Our microscope and inspection systems need a piezo nanopositioning stage that scans a sample in X, Y and Z while light passes through its middle. We need 300 a year.

1. Travel: at least 100 µm on each axis, in steps of 10 nm, without stick-slip.
2. Straightness: a move on one axis shifts the other two by no more than 2% of that move.
3. Load: 0.7 kg of sample and holder, centred.
4. First resonance, unloaded: at least 150 Hz.
5. Light opening: 40 x 40 mm through the full height. Corners may be rounded to 10 mm radius.
6. Size: within 100 x 100 mm and 30 mm high, apart from the cables. Mass: at most 350 g.
7. Host: a flat plate with four M3 threads on a 70 mm square. The stage must come off from above.
8. Sample holders: these lie flat on top and may overhang the stage's body. They use M2.5 screws at eleven places on a 62 mm square, at 0 and ±19 mm along each side. The place at (19, 31) from the centre is unused. Two 2 mm pins locate them at (25, -25) and (-25, 25).
9. Controller: our existing three-channel unit. Each channel gives 0 to 120 V DC on a coaxial cable and reads a four-wire resistive bridge, fed at 5 V, on a screened cable. It closes the position loop.
10. Earth: a side connection for a lead with an M3 ring terminal.
11. Environment: clean-room air, 10 to 40 °C, under 60% humidity. The stage must shed no particles and need no lubricant.
12. Handling: a hand's push of 150 N on the sample table, from any side, must break nothing.

## Design

**A hundred micrometres in a flat box with a hole in it**

Ten-nanometre steps without stick-slip or debris rule out anything that slides or rolls. The motion has to be elastic bending, driven by piezo stacks. A multilayer stack grows about 0.1% at 120 V, so 100 µm directly would take a stack 100 mm long. That fills the whole permitted side before it has any seats, and in Z it is more than three times the permitted height. I therefore use 20 mm stacks, which grow 20 µm, and amplify at least five times.

A simple lever gives that ratio, but its end swings in an arc, and in Z it needs a pivot beside the opening. A bow-tie bridge suits the space better. The stack lies along it and pushes two end blocks apart. Shallow arms flatten, and two pads spread at right angles to the stack. Laid flat, the same layout drives X and Y; turned on its side, it lifts.

**Nesting the axes round the light**

I could push one platform from all directions, but each drive would then have to yield sideways to the others. I nest the axes instead: a fixed frame, a middle ring that moves in X, an inner carrier that moves in Y on the ring, and a platform that the Z drives lift off the carrier. The price is that X carries everything else.

The opening is 45 x 45 mm with 10 mm corners. The frame is 85 mm square and 25 mm high. The platform is an octagon 78 mm across, and its cut corners leave room for the four M3 screws, sunk in 8 mm counterbores that are reached from above. The platform top stands at 26 mm, 1 mm above the frame, so an overhanging holder clears it.

Frame, ring and carrier are one block of 7075-T6. Separate leaf springs would need sixteen clamped ends, each able to creep by nanometres. The block is about 60 cm³, or 170 g in aluminium; steel would make it 470 g and break the mass limit alone.

Each horizontal axis has four leaves 0.3 mm thick, 13.5 mm long and 6.8 mm deep. At 0.05 mm either side of mid travel, the bending stress is 3Etδ/L² = 3 x 71,700 x 0.3 x 0.05 / 13.5² = 18 MPa. In bending, a leaf is (6.8/0.3)² ≈ 514 times stiffer vertically than along its travel, which is what carries the load. The leaves lie in mirrored pairs, so the slight shortening of one as it bends is balanced by its partner.

**The bridge**

The arms are 0.27 mm thick and 8.7 mm long, and rise 1 mm as cut. Preload and half the stroke flatten that to 0.85 mm at mid travel, for an ideal ratio of 8.7/0.85, about 10. Half of that is enough. After stretch and bending of the end blocks I expect about six, or 120 µm, to be tested.

Ceramic must never go into tension, so a set screw preloads each stack to 250 N at 0 V: 250/25 mm² = 10 MPa. Ball ends in a cone and a cup keep bending out of it. The arms are doubled, 0.6 mm apart, so that the pads stay parallel.

I choose hardened 17-4PH stainless. Four arms share the pull at each end, 6.5 mm² in all. Every further 100 N stretches them 1.4 µm over both ends; in aluminium it would be 3.7 µm out of a 20 µm stroke. With each pad 0.175 mm out at full voltage, bending gives 3 x 197,000 x 0.27 x 0.175 / 8.7² = 370 MPa. At an estimated stack force of 400 N, tension adds 400/6.5 ≈ 62 MPa. Pulled out to the sideways stop, 0.275 mm a pad, the arms bend to 580 MPa. Hardened 17-4PH yields above 1,000 MPa, which leaves room for the notch effect at the roots. Scanning swings the bending by only ±53 MPa, but fatigue there is still to be worked out.

**Lifting without tilting**

One Z drive beside the opening would carry a centred load on a long arm. I use four round the opening, on one channel and matched within 1%. Three stand on the diagonals. Their platform screws come from below, because at two of those corners a screw head on top would cut into the holder's pin holes. The fourth stands along one side, under the unused holder place, and takes two screws from above. This puts the centre of the four drives about 3 mm off the optical axis, so even a centred load tilts the platform slightly.

**Stops and sensing**

The stops work between platform and frame, past all the flexures. A rim meets the frame wall after 0.25 mm sideways, two ledges stop it after 0.25 mm downward, and four screws after 0.2 mm upward. All gaps are at mid travel, so 0.15 mm or more remains at the ends of a 100 µm stroke, or 0.09 mm after 30 K of drift at 2 µm/K. The cut slots are 0.4 mm wide, so the sideways stop closes first. At 0.25 mm the leaves bend to about 90 MPa.

The controller wants a resistive bridge, so I bond full-bridge foil strain gauges to arms of the X and Y bridges and of two opposite Z bridges. The last two, in parallel, read the height of the centre.

**Making 300 a year**

The frame is milled from plate in three set-ups, its base is lapped, and the leaves are then wire-cut. That asks for straight-through slots, a start hole for each, and rounded pocket corners. Anodising comes before the wire, so the thin leaves keep their size. The platform is milled and anodised. The bridges are milled blanks, drilled, hardened and wire-cut, so each has a plain section through most of its width; the Z pads are then ground under load to one height. The 2 mm bottom cover is laser-cut 5052, and the cable clamp is milled 6061. An FR4 board joins the fine leads to the cables. Stacks, gauges, screws, nylon spacers, silicone sleeve and solder tag are bought. The earth thread sits 6 mm above the base, where the floor backs it; higher up the wall is at most 3.3 mm thick.

**Order of assembly**

1. Preload each stack, with a micrometer across the pads, lock the screw and bond the four gauges. Sort the Z drives into matched sets.
2. Put sleeve and clamp loosely in the frame and draw the cables through. Solder and test the wiring beside the frame.
3. Lower drives and board in, then tighten board, clamp and Z feet. Tighten the X and Y bridges at 60 V, with feeler strips in the slots.
4. Lower the platform, centre it at 60 V with strips round its rim, and tighten its five screws.
5. At mid travel, run the stop screws to their seats, back them off half a turn (0.2 mm) and lock them. Fit the cover and calibrate.

**Check against the brief**

1. Travel and steps: to be tested; I expect 120 µm.
2. Straightness: to be tested; I expect under 1%.
3. Load: designed for 8 N, against 6.9 N asked; sag and tilt to be tested. A heavy holder loaded at its edge could tilt by nearly 1 mrad, so loads must be centred.
4. Resonance: to be tested; I expect about 190 Hz bare, but only about 65 Hz with 0.8 kg. Heavy samples must scan slowly.
5. Opening: met, 45 x 45 mm with 10 mm corners, against 40 x 40 mm.
6. Size: met, 91.2 x 85 x 26 mm including the cable sleeve, within 100 x 100 x 30 mm. Mass: about 300 g, to be weighed.
7. Host: met, four 3.4 mm holes on 70 mm, reached from above.
8. Holders: met, eleven threads and two pin holes at the given places.
9. Controller: cable types and voltages met (stacks rated 150 V, gauges 5 V); the plugs are still to be fitted and the closed loop is to be tested. I must ask whether one channel can drive the four Z stacks, 7.2 µF, and feed their two gauges, 500 ohm.
10. Earth: met, a bare M3 thread 5 mm deep.
11. Environment: nothing rubs and nothing is lubricated; particle count to be tested. The stacks' maker has yet to confirm their life at 120 V and 60% humidity. The middle of travel drifts an estimated 1 to 2 µm/K. The loop corrects this only while voltage remains, so across 10 to 40 °C the stroke stays but its window moves, by up to 60 µm; whether the buyer's scans allow that is an open question.
12. Handling: to be tested. Unpowered, a sideways push of about 250/6 ≈ 42 N unloads a stack before the stop closes. The stack stays captive in its seats. Pushed the other way, it may have to bear up to 150 x 6 = 900 N more, or less if the stop closes first. Both this and the blow as contact returns must be worked out before release; if the ceramic can't take them, the stop must close sooner.

design.py (build123d, millimetres) builds the pieces and their assembly, and ends with product, the parts list, where each made piece names the folder of its shop programs. Its other words: bodies: what moves as one, the first standing still; joins: how the copies of a body hold; joints: a tree, each at 0 in the pose drawn; order: each copy with the way it comes from, and how far; show: about six seconds of the product at work; stands: false if it is held, hung or bolted down; mounted: what a wall, door or bench holds; carries: the load of its use; yearly: how many are made in a year; spec: the ratings, loads, sizes and flows of such a product; harnesses: wires and cables with their ends, holds and runs, cut to length.

FILE: design.py
"""XYZ piezo scanner stage: 100 um an axis, clear aperture 45 x 45, strain gauge feedback."""
from math import atan, copysign, cos, degrees, radians, sin, sqrt, tan

from build123d import *


# Screw holes, by thread size
PITCH = {2: 0.4, 2.5: 0.45, 3: 0.5}
CLEAR = {2: 2.4, 2.5: 2.9, 3: 3.4}
DRILL_POINT = 140
EDGE_BREAK, LAP_STOCK = 0.2, 0.03

# Frame
SIDE, HEIGHT, CORNER = 85, 25, 5
APERTURE, APERTURE_R = 45, 10
MOUNT_PITCH, MOUNT_BORE = 70, 8  # takes ISO 4762 M3 screws on ISO 7089 washers
MOUNT_SEAT = 8
GAP = 1  # all round the platform
CUTTER_R = 3.2  # inside corners of the pockets
TUBE_TOP = 18  # the lower aperture wall is the inner carrier's tube
TUBE_WALL, TUBE_FOOT = 1.2, 0.3
RELIEF, FLOOR = 2.7, 9.5  # underside and top of the flexure layer
RELIEF_X = 34.4
PORT_Y, PORT_Z, CABLE_SEAT = 11, 12, 7.9  # cable exit in the +x wall; it runs on under the clamp
EARTH_Y, EARTH_Z, EARTH_THREAD = -21, 6, 5  # bare ISO 261 M3 thread in that wall for the earth lead

# Platform
PLATFORM, PLATFORM_CORNER, PLATFORM_R = 78, 18, 1
TOP, LIP_Z = 26, 18.5  # the upper aperture wall
PLATFORM_T = 6
LOAD_ROW, LOAD_STEP = 31, 19  # ISO 261 M2.5 threads for the sample holder
LOAD_THREAD = 3.7
DOWEL, DOWEL_AT = 2, 25  # H7, for ISO 2338 pins
DOWEL_DEPTH, DOWEL_PILOT, DOWEL_DRILLED = 3.5, 1.8, 4.1  # blind
LIFT_X, LIFT_Y, LIFT_PITCH = 14.5, 27.5, 6  # the two screws on the Z bridge
HEAD_BORE, HEAD_DEPTH = 5, 3.1
EAR_THREAD, STOP_THREAD = 3.7, 4

# Overload stops between platform and frame; the gaps hold at mid travel
SIDE_STOP, RIM_H = 0.25, 1.2  # a rim low on the platform
DOWN_STOP, LEDGE_X = 0.25, 39.2  # two ledges under that rim
UP_STOP, STOP_SEAT = 0.2, 7.3  # four screws, run up to their seats, backed off half a turn and locked
STOP_X, STOP_Y, STOP_ODD_Y = 37.2, 15.35, 20.2  # one makes way for the cable clamp
HEAD_ROOM, HEAD_SLOT_R, STOP_BORE = 4.2, 2, 4.6  # round the heads of M2 screws

# X and Y flexures, wire-cut through the frame's floor; all leaves end at the middle ring's corners
KERF, LEAF, START_HOLE = 0.4, 0.3, 1
LEAF_FROM, LEAF_TO = 7, 20.5  # each leaf's ends, from the middle of its side
X_LEAF, Y_LEAF = 33.5, 32.8  # from the centre
RING_Y, RING_DIAGONAL = 39.5, 60.7  # cut round the middle ring; a diagonal is x + y
CARRIER_X, CARRIER_DIAGONAL = 24.4, 56.4  # cut round the inner carrier
LOBE_SIDE = 5  # x - y at the side of the carrier's corner lobes
RING_START = 24  # y of the start hole in the cut round the ring

# Actuators: a stack in a bow-tie bridge, whose pads spread over 5 times as far as the stack grows.
# The preload, 250 N at 0 V, is set with a micrometer across the pads. The arms are drawn unbent
STACK, STACK_L, BALL_R, BALL_H = 5, 20, 3, 0.8
SEAT_DEPTH = 0.4  # one ball end lies in a cone in the end block, the other in the screw's cup
PRELOAD_L, CUP = 3, 1.4  # ISO 4029
GAUGE_L, GAUGE_W, GAUGE_T = 6, 5.5, 0.2  # on an arm, where it also reads sag and thermal drift
BRIDGE_L, BRIDGE_W, WINDOW_L, WINDOW_W = 28, 6, 21.8, 5.6
ARM, ARM_GAP = 0.27, 0.6  # doubled arms guide the pads and keep side loads off the stack
ARM_RISE, ARM_R, PAD_L = 1, 0.4, 4.4
XY_SPAN, XY_HOLES, XY_FOOT, XY_AT = 14, 10, 0.5, 31.5  # as cut
XY_FOOT_SPAN = 13.4  # the feet end short of the pads, so that the one on the ring clears the carrier
SPREAD = 0.3  # of the pads at mid travel; the frame's threads lie so much further apart

# Z: four actuators, matched within 1 %, stand round the aperture on one channel, and lift and guide the platform
Z_SEAT, SEAT_R, SEAT_RUNOUT = 0.6, 1.1, 0.9  # slots in carrier and platform key the pads
FOOT_PLAY, EAR_PLAY = 0.05, 0.1  # in those slots
FOOT_W, FOOT_STEP, FOOT_HOLE, FOOT_SEAT = 4.3, 1.2, -0.9, 5.5  # the lower pad clears the ring
EAR_W = 10.2  # the upper pad reaches out to one side
CORNER_AT, EAR_HOLE = 37.8, -5.3  # three stand on the diagonals and are screwed from below
Z_HOLES = (1, 1 - LIFT_PITCH)  # the fourth, under the platform's two screws

# Cover and electrical pieces
COVER_T, COVER_Z, COVER_LAP, COVER_PLAY, COVER_GAP = 2, 0.3, 1.1, 0.3, 0.6
COVER_SCREW_X, COVER_SCREW_Y = 36.5, 11
BOARD_L, BOARD_W, BOARD_T, BOARD_R = 17.4, 14.4, 0.8, 1
BOARD_X, BOARD_Y, BOARD_HOLE = 31.7, -5.1, 2.2
BOARD_HOLES = [(4.6, -2.4), (4.6, 5.9)]
SPACER_D, SPACER_L = 4, 2
CLAMP_L, CLAMP_W, CLAMP_H, CLAMP_PITCH, CLAMP_X = 14, 4.2, 6.5, 10, 36.8
SLEEVE_D, SLEEVE_BORE, SLEEVE_L = 6, 4, 14  # pads the cables in the clamp and eases their bend
SLEEVE_SQUEEZE = 0.5  # from above and from both sides, so that the sleeve's wall presses on the cables
TAG_RING, TAG_L, TAG_W, TAG_T, TAG_EYE = 4.2, 9, 2.2, 0.3, 1  # earths the screens
CABLE_END = 50  # x of the drawn length, which goes on to the controller

# Worked out
PLATFORM_Z = TOP - PLATFORM_T
CAVITY = PLATFORM / 2 + GAP
COVER_SEAT = COVER_Z + COVER_T
Z_SPAN = PLATFORM_Z - FLOOR + 2 * Z_SEAT
Z_MIDDLE = (PLATFORM_Z + FLOOR) / 2
ARM_BACK = WINDOW_W / 2 + 2 * ARM + ARM_GAP
ARM_SLOPE = 2 * ARM_RISE / (WINDOW_L - PAD_L)
LEDGE_TOP = PLATFORM_Z - DOWN_STOP
GROOVE_W = SLEEVE_D - 2 * SLEEVE_SQUEEZE
GROOVE_H = PORT_Z + GROOVE_W / 2 - FLOOR
SLEEVE_X = CLAMP_X - CLAMP_W / 2

X_ACTUATOR = Location((-XY_AT, 0, FLOOR + XY_FOOT + BRIDGE_W / 2), (0, 0, -90))
Y_ACTUATOR = Rot(0, 0, 90) * X_ACTUATOR
Z_ACTUATOR = Location((LIFT_X, LIFT_Y + Z_HOLES[0], Z_MIDDLE), (90, 0, 0))
CORNER_ACTUATORS = [Rot(0, 0, a) * Location((0, -CORNER_AT, Z_MIDDLE), (90, 0, 0)) for a in (-135, -45, 45)]
LIFTERS = [Z_ACTUATOR, *CORNER_ACTUATORS]
ACTUATORS = [X_ACTUATOR, Y_ACTUATOR, *LIFTERS]


def point(place, x=0, y=0, z=0):
    """A point of a placed piece, in the product's frame."""
    return tuple(round(v, 3) for v in (place * Pos(x, y, z)).position)


def four(x, y):
    return [(x, y), (-x, y), (-x, -y), (x, -y)]


MOUNT_HOLES = four(MOUNT_PITCH / 2, MOUNT_PITCH / 2)
COVER_SCREWS = four(COVER_SCREW_X, COVER_SCREW_Y)
STOP_SCREWS = [(STOP_X, STOP_ODD_Y), *four(STOP_X, STOP_Y)[1:]]
BRIDGE_SCREWS = [point(a, 0, s * (XY_HOLES + SPREAD) / 2)[:2] for a in ACTUATORS[:2] for s in (-1, 1)]
FOOT_SCREWS = [point(a, z=FOOT_HOLE)[:2] for a in LIFTERS]
EAR_SCREWS = [point(a, z=EAR_HOLE)[:2] for a in CORNER_ACTUATORS]
BOARD_SCREWS = [(BOARD_X + x, BOARD_Y + y) for x, y in BOARD_HOLES]
CLAMP_HOLES = [(0, -CLAMP_PITCH / 2), (0, CLAMP_PITCH / 2)]
CLAMP_SCREWS = [(CLAMP_X + x, PORT_Y + y) for x, y in CLAMP_HOLES]
FRAME_TAPS = COVER_SCREWS + BRIDGE_SCREWS + BOARD_SCREWS + CLAMP_SCREWS
LIFT_SCREWS = [(LIFT_X, LIFT_Y), (LIFT_X, LIFT_Y + LIFT_PITCH)]
DOWELS = [(DOWEL_AT, -DOWEL_AT), (-DOWEL_AT, DOWEL_AT)]
LOAD_HOLES = [point(Rot(0, 0, a), x, LOAD_ROW)[:2]  # the two screws take the place of the first
              for a in range(0, 360, 90) for x in (LOAD_STEP, 0, -LOAD_STEP)][1:]


# Outlines: corners (x, y, radius), anticlockwise
def octagon(x, y, cut, r):
    half = [(cut - x, -y), (x - cut, -y), (x, cut - y), (x, y - cut)]
    return [(s * u, s * v, r) for s in (1, -1) for u, v in half]


def oblong(length, width, r, x=0, y=0):
    return [(x - u, y - v, r) for u, v in four(length / 2, width / 2)]


def round_platform(by, r, x=None):
    """The platform's octagon grown all round, and cut back to x at the sides if that is given."""
    y = PLATFORM / 2 + by
    diagonal = PLATFORM - PLATFORM_CORNER + by * sqrt(2)
    return octagon(x or y, y, (x or y) + y - diagonal, r)


def quartered(quarter):
    half = quarter + [(-x, y, r) for x, y, r in reversed(quarter)]
    return half + [(-x, -y, r) for x, y, r in half]


def bridge_outline(span):
    return quartered([(BRIDGE_L / 2, ARM_BACK + ARM_RISE, 0), (WINDOW_L / 2, ARM_BACK + ARM_RISE, 0),
                      (PAD_L / 2, ARM_BACK, ARM_R), (PAD_L / 2, span / 2, 0)])


def across(place, width, z0, z1, r):
    """A slot that crosses under or over a Z actuator, from z0 to z1 of its bridge."""
    return [(*point(place, x, 0, z)[:2], r) for x, z, _ in reversed(oblong(width, z1 - z0, r, 0, (z0 + z1) / 2))]


FRAME_OUTLINE = octagon(SIDE / 2, SIDE / 2, CORNER, 0)
PLATFORM_OUTLINE = round_platform(0, PLATFORM_R)
CAVITY_OUTLINE = round_platform(GAP, CUTTER_R)
CHAMBER_OUTLINE = round_platform(GAP, CUTTER_R, LEDGE_X)
RIM_OUTLINE = octagon(CAVITY - SIDE_STOP, CAVITY - SIDE_STOP, PLATFORM_CORNER + GAP, CUTTER_R)
RELIEF_OUTLINE = round_platform(GAP, CUTTER_R, RELIEF_X)
RECESS_OUTLINE = round_platform(GAP + COVER_LAP, CUTTER_R)
COVER_OUTLINE = round_platform(GAP + COVER_LAP - COVER_PLAY, CUTTER_R)
APERTURE_OUTLINE, TUBE_OUTLINE, COVER_OPENING = (
    oblong(APERTURE + 2 * by, APERTURE + 2 * by, APERTURE_R + by) for by in (0, TUBE_WALL, TUBE_WALL + COVER_GAP))
FOOT_SEATS, EAR_SEATS = (
    [across(a, PAD_L + play, z - SEAT_RUNOUT, z + width + SEAT_RUNOUT, SEAT_R) for a in LIFTERS]
    for z, width, play in ((-BRIDGE_W / 2, FOOT_W, FOOT_PLAY), (BRIDGE_W / 2 - EAR_W, EAR_W, EAR_PLAY)))
HEAD_SLOTS = [across(a, HEAD_ROOM, EAR_HOLE - HEAD_ROOM / 2, FOOT_HOLE + HEAD_ROOM / 2, HEAD_SLOT_R)
              for a in CORNER_ACTUATORS]
WINDOW_OUTLINE = quartered([(WINDOW_L / 2, WINDOW_W / 2 + ARM_RISE, ARM_R), (PAD_L / 2, WINDOW_W / 2, 0)])


# Centre lines of the wire-cut slots
BESIDE = (LEAF + KERF) / 2
START_HOLES = [(s * x, s * y) for s in (1, -1) for x, y in (
    (X_LEAF - BESIDE, 0), (CARRIER_X, CARRIER_X - LOBE_SIDE), (X_LEAF + BESIDE, RING_START), (0, Y_LEAF + BESIDE))]
ARM_SLOTS = [[(i * x, j * (ARM_BACK - ARM - ARM_GAP / 2 + ARM_SLOPE * (x - PAD_L / 2)))
              for x in ((PAD_L + ARM_GAP) / 2, (WINDOW_L - ARM_GAP) / 2)] for i, j in four(1, 1)]


def frame_slots():
    """Four slots free the middle ring and four the inner carrier; where two overlap, a leaf is left."""
    x, y, lobe = X_LEAF + BESIDE, Y_LEAF - BESIDE, (CARRIER_DIAGONAL + LOBE_SIDE) / 2
    ring = [(x, LEAF_FROM), (x, RING_DIAGONAL - x), (RING_DIAGONAL - RING_Y, RING_Y)]
    carrier = [(LEAF_FROM, y), (CARRIER_DIAGONAL - y, y), (lobe, lobe - LOBE_SIDE), (CARRIER_X, CARRIER_X - LOBE_SIDE)]
    half = [ring + [(-u, v) for u, v in reversed(ring)],
            carrier + [(u, -v) for u, v in reversed(carrier)],
            [(X_LEAF - BESIDE, -LEAF_TO), (X_LEAF - BESIDE, LEAF_TO)],
            [(-LEAF_TO, Y_LEAF + BESIDE), (LEAF_TO, Y_LEAF + BESIDE)]]
    return [[(s * u, s * v) for u, v in line] for s in (1, -1) for line in half]


def profile(outline):
    with BuildSketch() as sketch:
        Polygon(*[(x, y) for x, y, _ in outline], align=None)
        for x, y, r in outline:
            if r:
                fillet(sketch.vertices().sort_by_distance((x, y, 0))[0], r)
    return sketch.sketch


def slot(line, width):
    with BuildSketch() as sketch:
        for (x0, y0), (x1, y1) in zip(line, line[1:]):
            SlotCenterPoint(((x0 + x1) / 2, (y0 + y1) / 2), (x1, y1), width)
    return sketch.sketch


def drill_tip(d):
    return d / 2 / tan(radians(DRILL_POINT / 2))


def pilot_depth(m, thread):
    return round(thread + 1.6 * PITCH[m], 1)


def drilled(d, depth):
    """The room that a drill leaves under z = 0."""
    with BuildPart() as hole:
        with BuildSketch(Plane.XZ):
            Polygon((0, 0), (0, -depth - drill_tip(d)), (d / 2, -depth), (d / 2, 0), align=None)
        revolve(axis=Axis.Z)
    return hole.part


def tapped(m, thread):
    """The room of a blind thread under z = 0."""
    with BuildPart() as hole:
        Cylinder(m / 2, thread, align=DOWN)
        add(drilled(m - PITCH[m], pilot_depth(m, thread)))
    return hole.part


def sunk_head(m):
    return 2.24 * m  # ISO 10642


UP, DOWN = (Align.CENTER, Align.CENTER, Align.MIN), (Align.CENTER, Align.CENTER, Align.MAX)
FLIP = Rot(180, 0, 0)


def make_frame():
    """Outer frame, middle ring (X) and inner carrier (Y), joined only by their eight leaves."""
    with BuildPart() as frame:
        extrude(profile(FRAME_OUTLINE), HEIGHT)
        chamfer(frame.edges().filter_by(Plane.XY), EDGE_BREAK)
        # Cavity round the tube, cover recess, and relief under all that moves
        for outline, low, high in ((CAVITY_OUTLINE, LEDGE_TOP, HEIGHT), (CHAMBER_OUTLINE, FLOOR, LEDGE_TOP),
                                   (RECESS_OUTLINE, 0, COVER_SEAT), (RELIEF_OUTLINE, 0, RELIEF)):
            with BuildSketch(Plane.XY.offset(low)):
                add(profile(outline))
            extrude(amount=high - low, mode=Mode.SUBTRACT)
        with BuildSketch(Plane.XY.offset(TUBE_FOOT)):
            add(profile(TUBE_OUTLINE))
        extrude(amount=TUBE_TOP - TUBE_FOOT)
        extrude(profile(APERTURE_OUTLINE), HEIGHT, mode=Mode.SUBTRACT)
        with Locations(Pos(Z=HEIGHT)), Locations(*MOUNT_HOLES):
            CounterBoreHole(CLEAR[3] / 2, MOUNT_BORE / 2, HEIGHT - MOUNT_SEAT)
        with BuildSketch(Plane.XY.offset(FLOOR)):
            add([profile(seat) for seat in FOOT_SEATS])
        extrude(amount=-Z_SEAT, mode=Mode.SUBTRACT)
        # Through the floor: slots, threads and the way in for the ear screws
        with BuildSketch():
            for line in frame_slots():
                add(slot(line, KERF))
            for places, d in ((START_HOLES, START_HOLE), (FRAME_TAPS, 2), (EAR_SCREWS, HEAD_ROOM)):
                with Locations(*places):
                    Circle(d / 2)
        extrude(amount=FLOOR, mode=Mode.SUBTRACT)
        # From below: seats of the foot screws and stop screws
        with BuildSketch():
            add([profile(outline) for outline in HEAD_SLOTS])
        extrude(amount=FOOT_SEAT, mode=Mode.SUBTRACT)
        for places, d, bore, seat in ((FOOT_SCREWS, CLEAR[2], HEAD_ROOM, FOOT_SEAT),
                                      (STOP_SCREWS, CLEAR[2.5], STOP_BORE, STOP_SEAT)):
            with Locations(*places), Locations(FLIP):
                CounterBoreHole(d / 2, bore / 2, seat, FLOOR)
        # Cable exit and earth thread
        with Locations(Location((SIDE / 2, PORT_Y, PORT_Z), (0, 90, 0))):
            add(drilled(SLEEVE_D, CABLE_SEAT), mode=Mode.SUBTRACT)
            CounterSinkHole(SLEEVE_D / 2, SLEEVE_D / 2 + EDGE_BREAK, SIDE / 2 - CAVITY, 90)
        with Locations(Location((SIDE / 2, EARTH_Y, EARTH_Z), (0, 90, 0))):
            add(tapped(3, EARTH_THREAD), mode=Mode.SUBTRACT)
    return frame.part


def make_platform():
    with BuildPart() as platform:
        extrude(profile(PLATFORM_OUTLINE), PLATFORM_T)
        extrude(profile(RIM_OUTLINE), RIM_H)
        extrude(profile(TUBE_OUTLINE), LIP_Z - PLATFORM_Z)
        extrude(profile(APERTURE_OUTLINE), PLATFORM_T, both=True, mode=Mode.SUBTRACT)
        chamfer(platform.edges().group_by(Axis.Z)[-1], EDGE_BREAK)
        with Locations(Pos(Z=PLATFORM_T)):
            with Locations(*LOAD_HOLES):
                add(tapped(2.5, LOAD_THREAD), mode=Mode.SUBTRACT)
            with Locations(*DOWELS):
                Cylinder(DOWEL / 2, DOWEL_DEPTH, align=DOWN, mode=Mode.SUBTRACT)
                add(drilled(DOWEL_PILOT, DOWEL_DRILLED), mode=Mode.SUBTRACT)
            with Locations(*LIFT_SCREWS):
                CounterBoreHole(CLEAR[2.5] / 2, HEAD_BORE / 2, HEAD_DEPTH)
        # Underside: seats and threads for the Z actuators, threads for the stops
        with BuildSketch():
            add([profile(seat) for seat in EAR_SEATS])
        extrude(amount=Z_SEAT, mode=Mode.SUBTRACT)
        for places, z, thread in ((EAR_SCREWS, Z_SEAT, EAR_THREAD), (STOP_SCREWS, 0, STOP_THREAD)):
            with Locations(*places), Locations(Pos(Z=z) * FLIP):
                add(tapped(2, thread), mode=Mode.SUBTRACT)
    return platform.part


def bridge_body(span):
    """The stack lies along x and the pads move along y; the preload screw is at -x, the cone seat at +x."""
    core = 3 - PITCH[3]
    with BuildPart() as body:
        with BuildSketch():
            add(profile(bridge_outline(span)))
            add([profile(WINDOW_OUTLINE), *[slot(line, ARM_GAP) for line in ARM_SLOTS]], mode=Mode.SUBTRACT)
        extrude(amount=BRIDGE_W / 2, both=True)
        with BuildSketch(Plane.YZ):
            Circle(3 / 2)
        extrude(amount=-BRIDGE_L / 2, mode=Mode.SUBTRACT)
        with Locations(Rot(0, -90, 0)):
            add(drilled(core, WINDOW_L / 2 + SEAT_DEPTH - drill_tip(core)), mode=Mode.SUBTRACT)
    return body.part


def make_xy_bridge():
    with BuildPart() as bridge:
        add(bridge_body(XY_SPAN))
        with BuildSketch(Plane.XY.offset(-BRIDGE_W / 2)):  # feet keep the arms off the floor
            Rectangle(PAD_L, XY_FOOT_SPAN)
            Rectangle(PAD_L, WINDOW_W, mode=Mode.SUBTRACT)
        extrude(amount=-XY_FOOT)
        with GridLocations(0, XY_HOLES, 1, 2):
            Hole(CLEAR[2] / 2)
    return bridge.part


def lifter_body(holes, d):
    """Foot at -y, ear with these holes at +y. The span is ground under the load of mid travel, so it needs no shim."""
    with BuildPart() as body:
        add(bridge_body(Z_SPAN))
        with BuildSketch(Plane.XY.offset(-BRIDGE_W / 2)):
            with Locations((0, (Z_SPAN + WINDOW_W) / 4)):
                Rectangle(PAD_L, (Z_SPAN - WINDOW_W) / 2)
        extrude(amount=BRIDGE_W - EAR_W)
        with Locations((0, -Z_SPAN / 2, BRIDGE_W / 2)):
            Box(PAD_L, 2 * FOOT_STEP, BRIDGE_W - FOOT_W, align=DOWN, mode=Mode.SUBTRACT)
        for places, size, way in ((holes, d, -1), ([FOOT_HOLE], 2, 1)):
            with BuildSketch(Plane.XZ):
                with Locations(*[(0, z) for z in places]):
                    Circle(size / 2)
            extrude(amount=way * Z_SPAN / 2, mode=Mode.SUBTRACT)
    return body.part


def make_z_bridge():
    return lifter_body(Z_HOLES, 2.5)


def make_corner_bridge():
    return lifter_body([EAR_HOLE], CLEAR[2])


def make_cover():
    with BuildPart() as cover:
        extrude(profile(COVER_OUTLINE), COVER_T)
        extrude(profile(COVER_OPENING), COVER_T, mode=Mode.SUBTRACT)
        with Locations(*COVER_SCREWS), Locations(FLIP):
            CounterSinkHole(CLEAR[2] / 2, sunk_head(2) / 2, counter_sink_angle=90)
    return cover.part


def make_cable_clamp():
    with BuildPart() as clamp:
        Box(CLAMP_W, CLAMP_L, CLAMP_H, align=UP)
        with BuildSketch(Plane.YZ):
            SlotOverall(2 * GROOVE_H, GROOVE_W, rotation=90)
        extrude(amount=CLAMP_W / 2, both=True, mode=Mode.SUBTRACT)
        with Locations(*CLAMP_HOLES):
            Hole(CLEAR[2] / 2)
    return clamp.part


def make_terminal_board():
    with BuildPart() as board:
        with BuildSketch():
            RectangleRounded(BOARD_W, BOARD_L, BOARD_R)
        extrude(amount=BOARD_T)
        with Locations(*BOARD_HOLES):
            Hole(BOARD_HOLE / 2)
    return board.part


# Bought parts
def make_piezo_stack():
    with BuildPart() as stack:
        with BuildSketch():
            with Locations((STACK_L / 2 + BALL_H - BALL_R, 0)):
                Circle(BALL_R)
            with Locations((STACK_L / 2, 0)):
                Rectangle(BALL_R, BALL_R, align=Align.MIN, mode=Mode.INTERSECT)
        revolve(axis=Axis.X)
        mirror(about=Plane.YZ)
        Box(STACK_L, STACK, STACK)
    return stack.part


def make_strain_gauge():
    with BuildPart() as gauge:
        Box(GAUGE_L, GAUGE_W, GAUGE_T, align=UP)
    return gauge.part


def make_tube(bore, outside, length):
    with BuildPart() as tube:
        Cylinder(outside / 2, length, align=UP)
        Hole(bore / 2)
    return tube.part


def make_earth_tag():
    with BuildPart() as tag:
        with BuildSketch():
            Circle(TAG_RING / 2)
            add(slot([(0, 0), (TAG_L - TAG_W / 2, 0)], TAG_W))
        extrude(amount=TAG_T)
        Hole(BOARD_HOLE / 2)
        with Locations((TAG_L - TAG_W / 2, 0)):
            Hole(TAG_EYE / 2)
    return tag.part


def make_cap_screw(m, length):
    head, key = {2: (3.8, 1.5), 2.5: (4.5, 2)}[m]  # ISO 4762
    with BuildPart() as screw:
        Cylinder(head / 2, m, align=UP)
        chamfer(screw.edges().sort_by(Axis.Z)[-1], m / 10)
        Cylinder(m / 2, length, align=DOWN)
        with BuildSketch(Plane.XY.offset(m)):
            RegularPolygon(key / 2, 6, major_radius=False)
        extrude(amount=-0.55 * m, mode=Mode.SUBTRACT)
    return screw.part


def make_sunk_screw(m, length, key):
    with BuildPart() as screw:  # ISO 10642
        Cone(m / 2, sunk_head(m) / 2, (sunk_head(m) - m) / 2, align=DOWN)
        Cylinder(m / 2, length, align=DOWN)
        with BuildSketch():
            RegularPolygon(key / 2, 6, major_radius=False)
        extrude(amount=-0.44 * m, mode=Mode.SUBTRACT)
    return screw.part


def make_set_screw(m, length):
    with BuildPart() as screw:  # ISO 4029
        Cylinder(m / 2, length, align=DOWN)
        chamfer(screw.edges().sort_by(Axis.Z)[0], 0.2 * m)
        with Locations((0, 0, -length)):
            Cone(CUP / 2, 0, CUP / 2 * tan(radians(30)), align=UP, mode=Mode.SUBTRACT)
        with BuildSketch():
            RegularPolygon(m / 4, 6, major_radius=False)
        extrude(amount=-0.4 * m, mode=Mode.SUBTRACT)
    return screw.part


# In a bridge: the stack in its cone, the screw's cup on the other ball, the gauge in the middle of an arm
BALL_AT = STACK_L / 2 + BALL_H - BALL_R
IN_SEAT = Pos(WINDOW_L / 2 + SEAT_DEPTH - BALL_R / sin(radians(DRILL_POINT / 2)) - BALL_AT, 0, 0)
ON_BALL = IN_SEAT * Rot(0, -90, 0) * Pos(Z=BALL_AT + sqrt(BALL_R ** 2 - CUP ** 2 / 4) + PRELOAD_L)
ON_ARM = Location(((WINDOW_L + PAD_L) / 4, ARM_BACK + ARM_RISE / 2, 0), (-90, -degrees(atan(ARM_SLOPE)), 0))
TAG = Location((*CLAMP_SCREWS[1], FLOOR + CLAMP_H), (0, 0, 160))
WAYS = [-1, 1, 1, -1, 1, 1]  # the end of each actuator by which its leads leave
# Gauges are on X, Y and two opposite Z actuators; these two, in parallel, read the height of the centre
GAUGES = {n: ACTUATORS[n - 1] * Rot(0, 90 - 90 * WAYS[n - 1], 0) * ON_ARM for n in (1, 2, 4, 6)}

if __name__ == "__main__":
    xy_bridge, corner_bridge = make_xy_bridge(), make_corner_bridge()
    stack, gauge, spacer = make_piezo_stack(), make_strain_gauge(), make_tube(BOARD_HOLE, SPACER_D, SPACER_L)
    short_screw, screw, long_screw = (make_cap_screw(2, n) for n in (6, 10, 16))
    platform_screw, cover_screw = make_cap_screw(2.5, 5), make_sunk_screw(2, 6, 1.3)
    preload_screw, sleeve = make_set_screw(3, PRELOAD_L), make_tube(SLEEVE_BORE, SLEEVE_D, SLEEVE_L)
    assembly = Compound(children=[
        Location() * make_frame(),  # Frame-1
        Pos(0, 0, PLATFORM_Z) * make_platform(),  # Platform-1
        *[a * xy_bridge for a in ACTUATORS[:2]],  # XY bridge
        Z_ACTUATOR * make_z_bridge(),  # Z bridge-1
        *[a * corner_bridge for a in CORNER_ACTUATORS],  # Corner bridge
        *[a * IN_SEAT * stack for a in ACTUATORS],  # Piezo stack
        *[a * ON_BALL * preload_screw for a in ACTUATORS],  # Preload screw
        *[place * gauge for place in GAUGES.values()],  # Strain gauge
        Pos(0, 0, COVER_Z) * make_cover(),  # Cover-1
        Pos(BOARD_X, BOARD_Y, FLOOR + SPACER_L) * make_terminal_board(),  # Terminal board-1
        Pos(CLAMP_X, PORT_Y, FLOOR) * make_cable_clamp(),  # Cable clamp-1
        Location((SLEEVE_X, PORT_Y, PORT_Z), (0, 90, 0)) * sleeve,  # Cable sleeve-1
        *[Pos(x, y, TOP - HEAD_DEPTH) * platform_screw for x, y in LIFT_SCREWS],  # Platform screw
        *[Pos(x, y, FLOOR + XY_FOOT + BRIDGE_W) * screw for x, y in BRIDGE_SCREWS],  # Bridge screw
        *[Pos(x, y, FOOT_SEAT) * FLIP * short_screw for x, y in FOOT_SCREWS],  # Foot screw
        *[Pos(x, y, Z_MIDDLE + WINDOW_W / 2) * FLIP * short_screw for x, y in EAR_SCREWS],  # Ear screw
        *[Pos(x, y, STOP_SEAT - UP_STOP) * FLIP * long_screw for x, y in STOP_SCREWS],  # Stop screw
        *[Pos(x, y, FLOOR) * spacer for x, y in BOARD_SCREWS],  # Spacer
        *[Pos(x, y, FLOOR + SPACER_L + BOARD_T) * short_screw for x, y in BOARD_SCREWS],  # Board screw
        TAG * make_earth_tag(),  # Earth tag-1
        Pos(*CLAMP_SCREWS[0], FLOOR + CLAMP_H) * screw,  # Clamp screw-1
        TAG * Pos(Z=TAG_T) * screw,  # Clamp screw-2
        *[Pos(x, y, COVER_Z) * FLIP * cover_screw for x, y in COVER_SCREWS],  # Cover screw
    ])


def copies(name, count):
    return [f"{name}-{n + 1}" for n in range(count)]


def put(names, way=(0, 0, 1), travel=30):
    return {"put": names, "from": way, "travel": travel}


def heading(place, x=0, y=0, z=0):
    """A direction of a placed piece, in the product's frame."""
    return point(Rot(*place.orientation), x, y, z)


def actuator(n):
    """The copies of actuator n: 1 is X, 2 is Y, 3 to 6 are Z."""
    gauges = [f"Strain gauge-{list(GAUGES).index(n) + 1}"] if n in GAUGES else []
    return [BRIDGES[n - 1], f"Piezo stack-{n}", f"Preload screw-{n}", *gauges]


def actuator_steps(n):
    """The gauge is bonded after preloading, so that its bridge is balanced."""
    place, (bridge, stack, screw, *gauges) = ACTUATORS[n - 1], actuator(n)
    return {"group": f"actuator {n}", "steps": [
        {"put": [bridge]}, {"put": [stack], "path": [heading(place, -0.3), heading(place, z=12)]},
        put([screw], heading(place, -1), 8), *[put([gauge], heading(place, y=1), 8) for gauge in gauges]]}


def actuator_joins(n):
    """Thread locker on the screw, which clamps the stack between its seats, and epoxy under the gauge."""
    bridge, _, *others = actuator(n)
    return [[name, bridge, "glue"] for name in others]


def by_tube(angle, z):
    """A place for leads on the tube's corner, at this angle from +x."""
    centre, r = APERTURE / 2 - APERTURE_R, APERTURE_R + TUBE_WALL + 0.85
    return (*[copysign(centre, v) + r * v for v in (cos(radians(angle)), sin(radians(angle)))], z)


def glue_dot(angle, z):
    """Leads are glued flat round either side of the tube toward +x, clear of the ear screws."""
    along = heading(Rot(0, 0, angle), y=-copysign(1, angle))
    return {"by": "glue", "on": "Frame-1", "at": by_tube(angle, z), "along": along}


def actuator_leads(n, z, angles, *runs):
    """The two leads of a stack, and the four of its gauge, to their row on the board."""
    place, way, side, (_, stack, _, *gauges) = ACTUATORS[n - 1], WAYS[n - 1], 1 if n < 4 else -1, actuator(n)
    lead = {"by": "lead", "out": heading(place, 0.7 * way, 0, side), "row": heading(place, 1), "pitch": 0.8}
    ends = {"stack": {"on": stack, "at": point(place, 5 * way, 0, side * STACK / 2), **lead},
            "board": {"board": "Terminal board-1", "ref": f"J{n}", "out": (0, 0, 1)}}
    holds, sources = {f"dot{k}": glue_dot(angle, z) for k, angle in enumerate(angles, 1)}, ["stack.1", "stack.2"]
    for gauge in gauges:
        ends["gauge"] = {"on": gauge, "at": point(GAUGES[n], -1.5, -way * side * GAUGE_W / 2, GAUGE_T), **lead}
        holds["fork"] = {"at": point(place, 10 * way, 1.5, 5 * side), "along": heading(place, way, 0, 0.3 * side)}
        runs += (["stack", 7, "fork"], ["gauge", 7, "fork"])
        sources += [f"gauge.{k}" for k in (1, 2, 3, 4)]
    return {"name": f"Leads {n}", "after": "Terminal board-1", "ends": ends, "holds": holds, "runs": runs,
            "wires": [[f"{AXES[n - 1]}_{net}", source, f"board.{pin}", f"AWG36 PTFE {colour}", 0.05]
                      for pin, (source, (net, colour)) in enumerate(zip(sources, SIGNALS.items()), 1)]}


def dressed(*via):
    return {"via": via, "dressed": True}


BRIDGES, AXES = [*copies("XY bridge", 2), "Z bridge-1", *copies("Corner bridge", 3)], "XYZZZZ"
TRAVEL = 0.1  # from 0 to 120 V DC
REACH = TRAVEL / 2  # the stage is drawn at mid travel
LOAD = 8  # newtons
SIGNALS = {"HV": "red", "RTN": "black", "EXP": "orange", "SIGP": "violet", "SIGN": "white", "EXN": "blue"}
CORES = {axis: [[f"{axis}_{net}", str(pin), str(pin), colour, 0.2 if net in ("HV", "RTN") else 0.01]
                for pin, (net, colour) in enumerate(SIGNALS.items(), 6 * k + 1)] for k, axis in enumerate("XYZ")}
# Each axis has a drive coax to a size 00 plug and a screened sensor cable to a size 0S plug; stubs only
CABLE_HARNESS = {
    "name": "Cables", "after": "Terminal board-1",
    "ends": {"controller": {"by": "open", "at": (CABLE_END, PORT_Y, PORT_Z), "out": (-1, 0, 0)},
             "strip": {"by": "strip", "at": (SLEEVE_X - 1, PORT_Y, PORT_Z), "along": (-1, 0, 0)},
             **{axis: {"board": "Terminal board-1", "ref": f"J{n}", "out": (0, 0, 1)}
                for n, axis in enumerate(CORES, 7)},
             "earth": {"on": "Earth tag-1", "by": "solder", "at": point(TAG, TAG_L - TAG_W / 2),
                       "out": heading(TAG, 0, 1, -1)}},
    "holds": {"grip": {"by": "Cable sleeve-1", "at": (CLAMP_X, PORT_Y, PORT_Z), "along": (-1, 0, 0)}},
    "runs": [["controller", CABLE_END - CLAMP_X, "grip", CLAMP_W / 2 + 1, "strip"],
             ["strip", 18, (30.5, 8, 14), (30.5, 3, 17.5), "X"],
             ["strip", 30, (31, 9, 16), (34, 1, 17), (33, -7, 17), "Y"],
             ["strip", 24, (31, 9, 15), (32.5, 2, 16), (32, -3, 17), "Z"], ["strip", 12, (29.5, 13, 12.5), "earth"]],
    "cables": [{"kind": kind, "d": d, "from": "controller", "to": "strip", "cores": some} for cores in CORES.values()
               for kind, d, some in (("micro coax, FEP, 250 V", 1.13, cores[:2]),
                                     ("4x0.014 screened PTFE cable", 1.5, cores[2:]))],
    "wires": [*[[net, f"strip.{pin}", f"{axis}.{pad}", f"AWG36 PTFE {colour}", amps]
                for axis, cores in CORES.items() for pad, (net, pin, _, colour, amps) in enumerate(cores, 1)],
              ["SCREEN", "strip.19", "earth.1", "AWG30 PTFE grey"]]}
ANODISED = {"material": "aluminium 7075-T6", "finish": "matt silver anodised aluminium"}  # T651 plate
HARDENED = {"material": "stainless steel 17-4PH", "finish": "stainless steel"}
STAINLESS = {"material": "stainless steel 304", "finish": "stainless steel"}
BELOW = (0, 0, -1)

product = {
    "name": "XYZ piezo nanopositioning scanner stage",
    "yearly": 300,
    "pieces": {
        "Frame": {"folder": "frame", **ANODISED},
        "Platform": {"folder": "platform", **ANODISED},
        "XY bridge": {"folder": "xy_bridge", **HARDENED},
        "Z bridge": {"folder": "z_bridge", **HARDENED},
        "Corner bridge": {"folder": "corner_bridge", **HARDENED},
        "Cover": {"folder": "cover", **ANODISED, "material": "aluminium 5052-H32"},
        "Terminal board": {"folder": "terminal_board", "material": "FR4", "finish": "green plastic"},
        "Cable clamp": {"folder": "cable_clamp", "material": "aluminium 6061-T6", "finish": "aluminium"},
        "Piezo stack": {"bought": "multilayer piezo stack 5 x 5 x 20 with ceramic ball ends, 150 V, 20 um at 120 V, "
                                  "1.8 uF, 0.2 W, with leads",
                        "material": "ceramic PZT", "finish": "green paint", "grams": 4},
        "Strain gauge": {"bought": "foil strain gauge, full bridge for double bending, 1000 ohm, 6 x 5.5, 5 V 0.025 W, "
                                   "with leads", "material": "polyimide", "finish": "#c8862a plastic", "grams": 0.02},
        "Spacer": {"bought": "round spacer M2 x 2, bore 2.2, outside 4, nylon", "material": "PA6",
                   "finish": "white plastic", "grams": 0.02},
        "Cable sleeve": {"bought": "silicone sleeve 4 x 6, 14 long", "material": "silicone", "finish": "black rubber",
                         "grams": 0.25},
        "Earth tag": {"bought": "solder tag M2, straight", "material": "brass, tinned", "finish": "tinned",
                      "grams": 0.06},
        "Preload screw": {"bought": "cup point set screw M3 x 3, ISO 4029, 45H", "material": "steel",
                          "finish": "blackened steel", "grams": 0.1, "threads": [
                              {"male": True, "d": 3, "pitch": PITCH[3], "from": [0, 0, 0], "to": [0, 0, -PRELOAD_L]}]},
        "Platform screw": {"bought": "ISO4762 M2.5x5", **STAINLESS},
        "Bridge screw": {"bought": "ISO4762 M2x10", **STAINLESS},
        "Foot screw": {"bought": "ISO4762 M2x6", **STAINLESS},
        "Ear screw": {"bought": "ISO4762 M2x6", **STAINLESS},
        "Stop screw": {"bought": "ISO4762 M2x16", **STAINLESS},
        "Board screw": {"bought": "ISO4762 M2x6", **STAINLESS},
        "Clamp screw": {"bought": "ISO4762 M2x10", **STAINLESS},
        "Cover screw": {"bought": "ISO10642 M2x6", **STAINLESS},
    },
    # The frame's own middle ring and inner carrier move too, with the screws in them, and so do the bridges' free
    # pads. Each piece is listed whole at its fixed end, and a screw with its thread
    "bodies": {
        "frame": ["Frame-1", *actuator(1)],
        "ring": actuator(2),
        "carrier": [*[name for n in (3, 4, 5, 6) for name in actuator(n)], *copies("Foot screw", 4),
                    *copies("Platform screw", 2)],
        "platform": ["Platform-1", *copies("Ear screw", 3), *copies("Stop screw", 4)],
    },
    "joins": [*[join for n in range(1, 7) for join in actuator_joins(n)],
              *[[name, "Platform-1", "glue"] for name in copies("Stop screw", 4)]],  # thread locker
    "joints": [  # leaves bend, without sliding or play, and the voltage ends the travel short of the stops
        {"name": name, "type": "slide", "on": on, "moves": moves, "at": at, "axis": axis, "range": [-REACH, REACH]}
        for name, on, moves, at, axis in (("x", "frame", "ring", point(X_ACTUATOR), (1, 0, 0)),
                                          ("y", "ring", "carrier", point(Y_ACTUATOR), (0, 1, 0)),
                                          ("z", "carrier", "platform", (0, 0, Z_MIDDLE), (0, 0, 1)))],
    "harnesses": [
        actuator_leads(1, 11, (135, 30), ["fork", 18, (-28.5, 15, 17), "dot1"],
                       dressed("dot1", 47, *[by_tube(a, 11) for a in (110, 91, 89, 70, 50)], "dot2",
                               20, (26, 9, 13), (27.5, 5, 16), "board")),
        actuator_leads(2, 11, (-45,), ["fork", 20, (15, -28.5, 17), "dot1"],
                       dressed("dot1", 15, (24.5, -17, 12), (26.5, -14.5, 16), "board")),
        actuator_leads(3, 16, (10,), ["stack", 16, "dot1"],
                       dressed("dot1", 21, (25, 4, 17.5), (25.3, -1, 17), "board")),
        actuator_leads(4, 13.5, (91, 30), ["fork", 11, "dot1"],
                       dressed("dot1", 38, *[by_tube(a, 13.5) for a in (89, 70, 50)], "dot2",
                               24, (26.5, 7, 17), (28, 1, 18), "board")),
        actuator_leads(5, 13.5, (-45,), ["stack", 55, (-16.5, -28.5, 17.3), (-7, -31.5, 18), (11, -32.5, 18.5),
                                         (16.5, -29, 18), "dot1"],
                       dressed("dot1", 18, (24.3, -16, 15), (25.3, -9, 17), "board")),
        actuator_leads(6, 16, (), ["fork", 12, (30.5, -11, 17.5), "board"]),
        CABLE_HARNESS],
    "order": [
        {"put": ["Frame-1"]}, put(["Cable sleeve-1"], (1, 0, 0)), put(["Cable clamp-1", *copies("Spacer", 2)]),
        *[actuator_steps(n) for n in range(1, 7)],
        # The cables are drawn well through the sleeve, and all joints are soldered, trimmed and tested beside the frame
        {"group": "loom", "steps": [
            {"put": [*[f"@actuator {n}" for n in range(1, 7)], "Terminal board-1", "Earth tag-1"]}]},
        put(["@loom"]), put([*copies("Board screw", 2), *copies("Clamp screw", 2)]),
        put(copies("Foot screw", 4), BELOW),
        put(copies("Bridge screw", 4)),  # tightened with 60 V on the stacks and feeler strips in the kerfs
        # At 60 V, feeler strips between rim and frame centre the platform until its five screws are tight
        put(["Platform-1"]), put(copies("Platform screw", 2)), put(copies("Ear screw", 3), BELOW),
        put(copies("Stop screw", 4), BELOW), put(["Cover-1"], BELOW), put(copies("Cover screw", 4), BELOW),
    ],
    "show": [
        {"move": {"x": -REACH, "y": -REACH, "z": -REACH}, "seconds": 0.5}, {"move": {"z": REACH}, "seconds": 1},
        {"move": {"x": REACH}, "seconds": 1}, {"move": {"y": 0}, "seconds": 0.5},
        {"move": {"x": -REACH}, "seconds": 1}, {"move": {"y": REACH}, "seconds": 0.5},
        {"move": {"x": REACH}, "seconds": 1}, {"move": {"x": 0, "y": 0, "z": 0}, "seconds": 0.5}],
    "carries": [{"on": ["Platform-1"], "newtons": LOAD}],
    "stands": False, "mounted": ["Frame-1"],
    # The volts are direct voltage from a current-limited controller, not mains
    "spec": {"size": [SIDE / 2 + SLEEVE_X + SLEEVE_L, SIDE, TOP], "grams": 300, "volts": 120, "watts": 1.3,
             "range_c": [-20, 80],  # the middle of the travel shifts by 1 to 2 um/K, which the gauges read
             "mates": [["Frame-1", f"holes {MOUNT_PITCH}"], ["Frame-1", "M3"], ["Platform-1", "M2.5"]]},
}
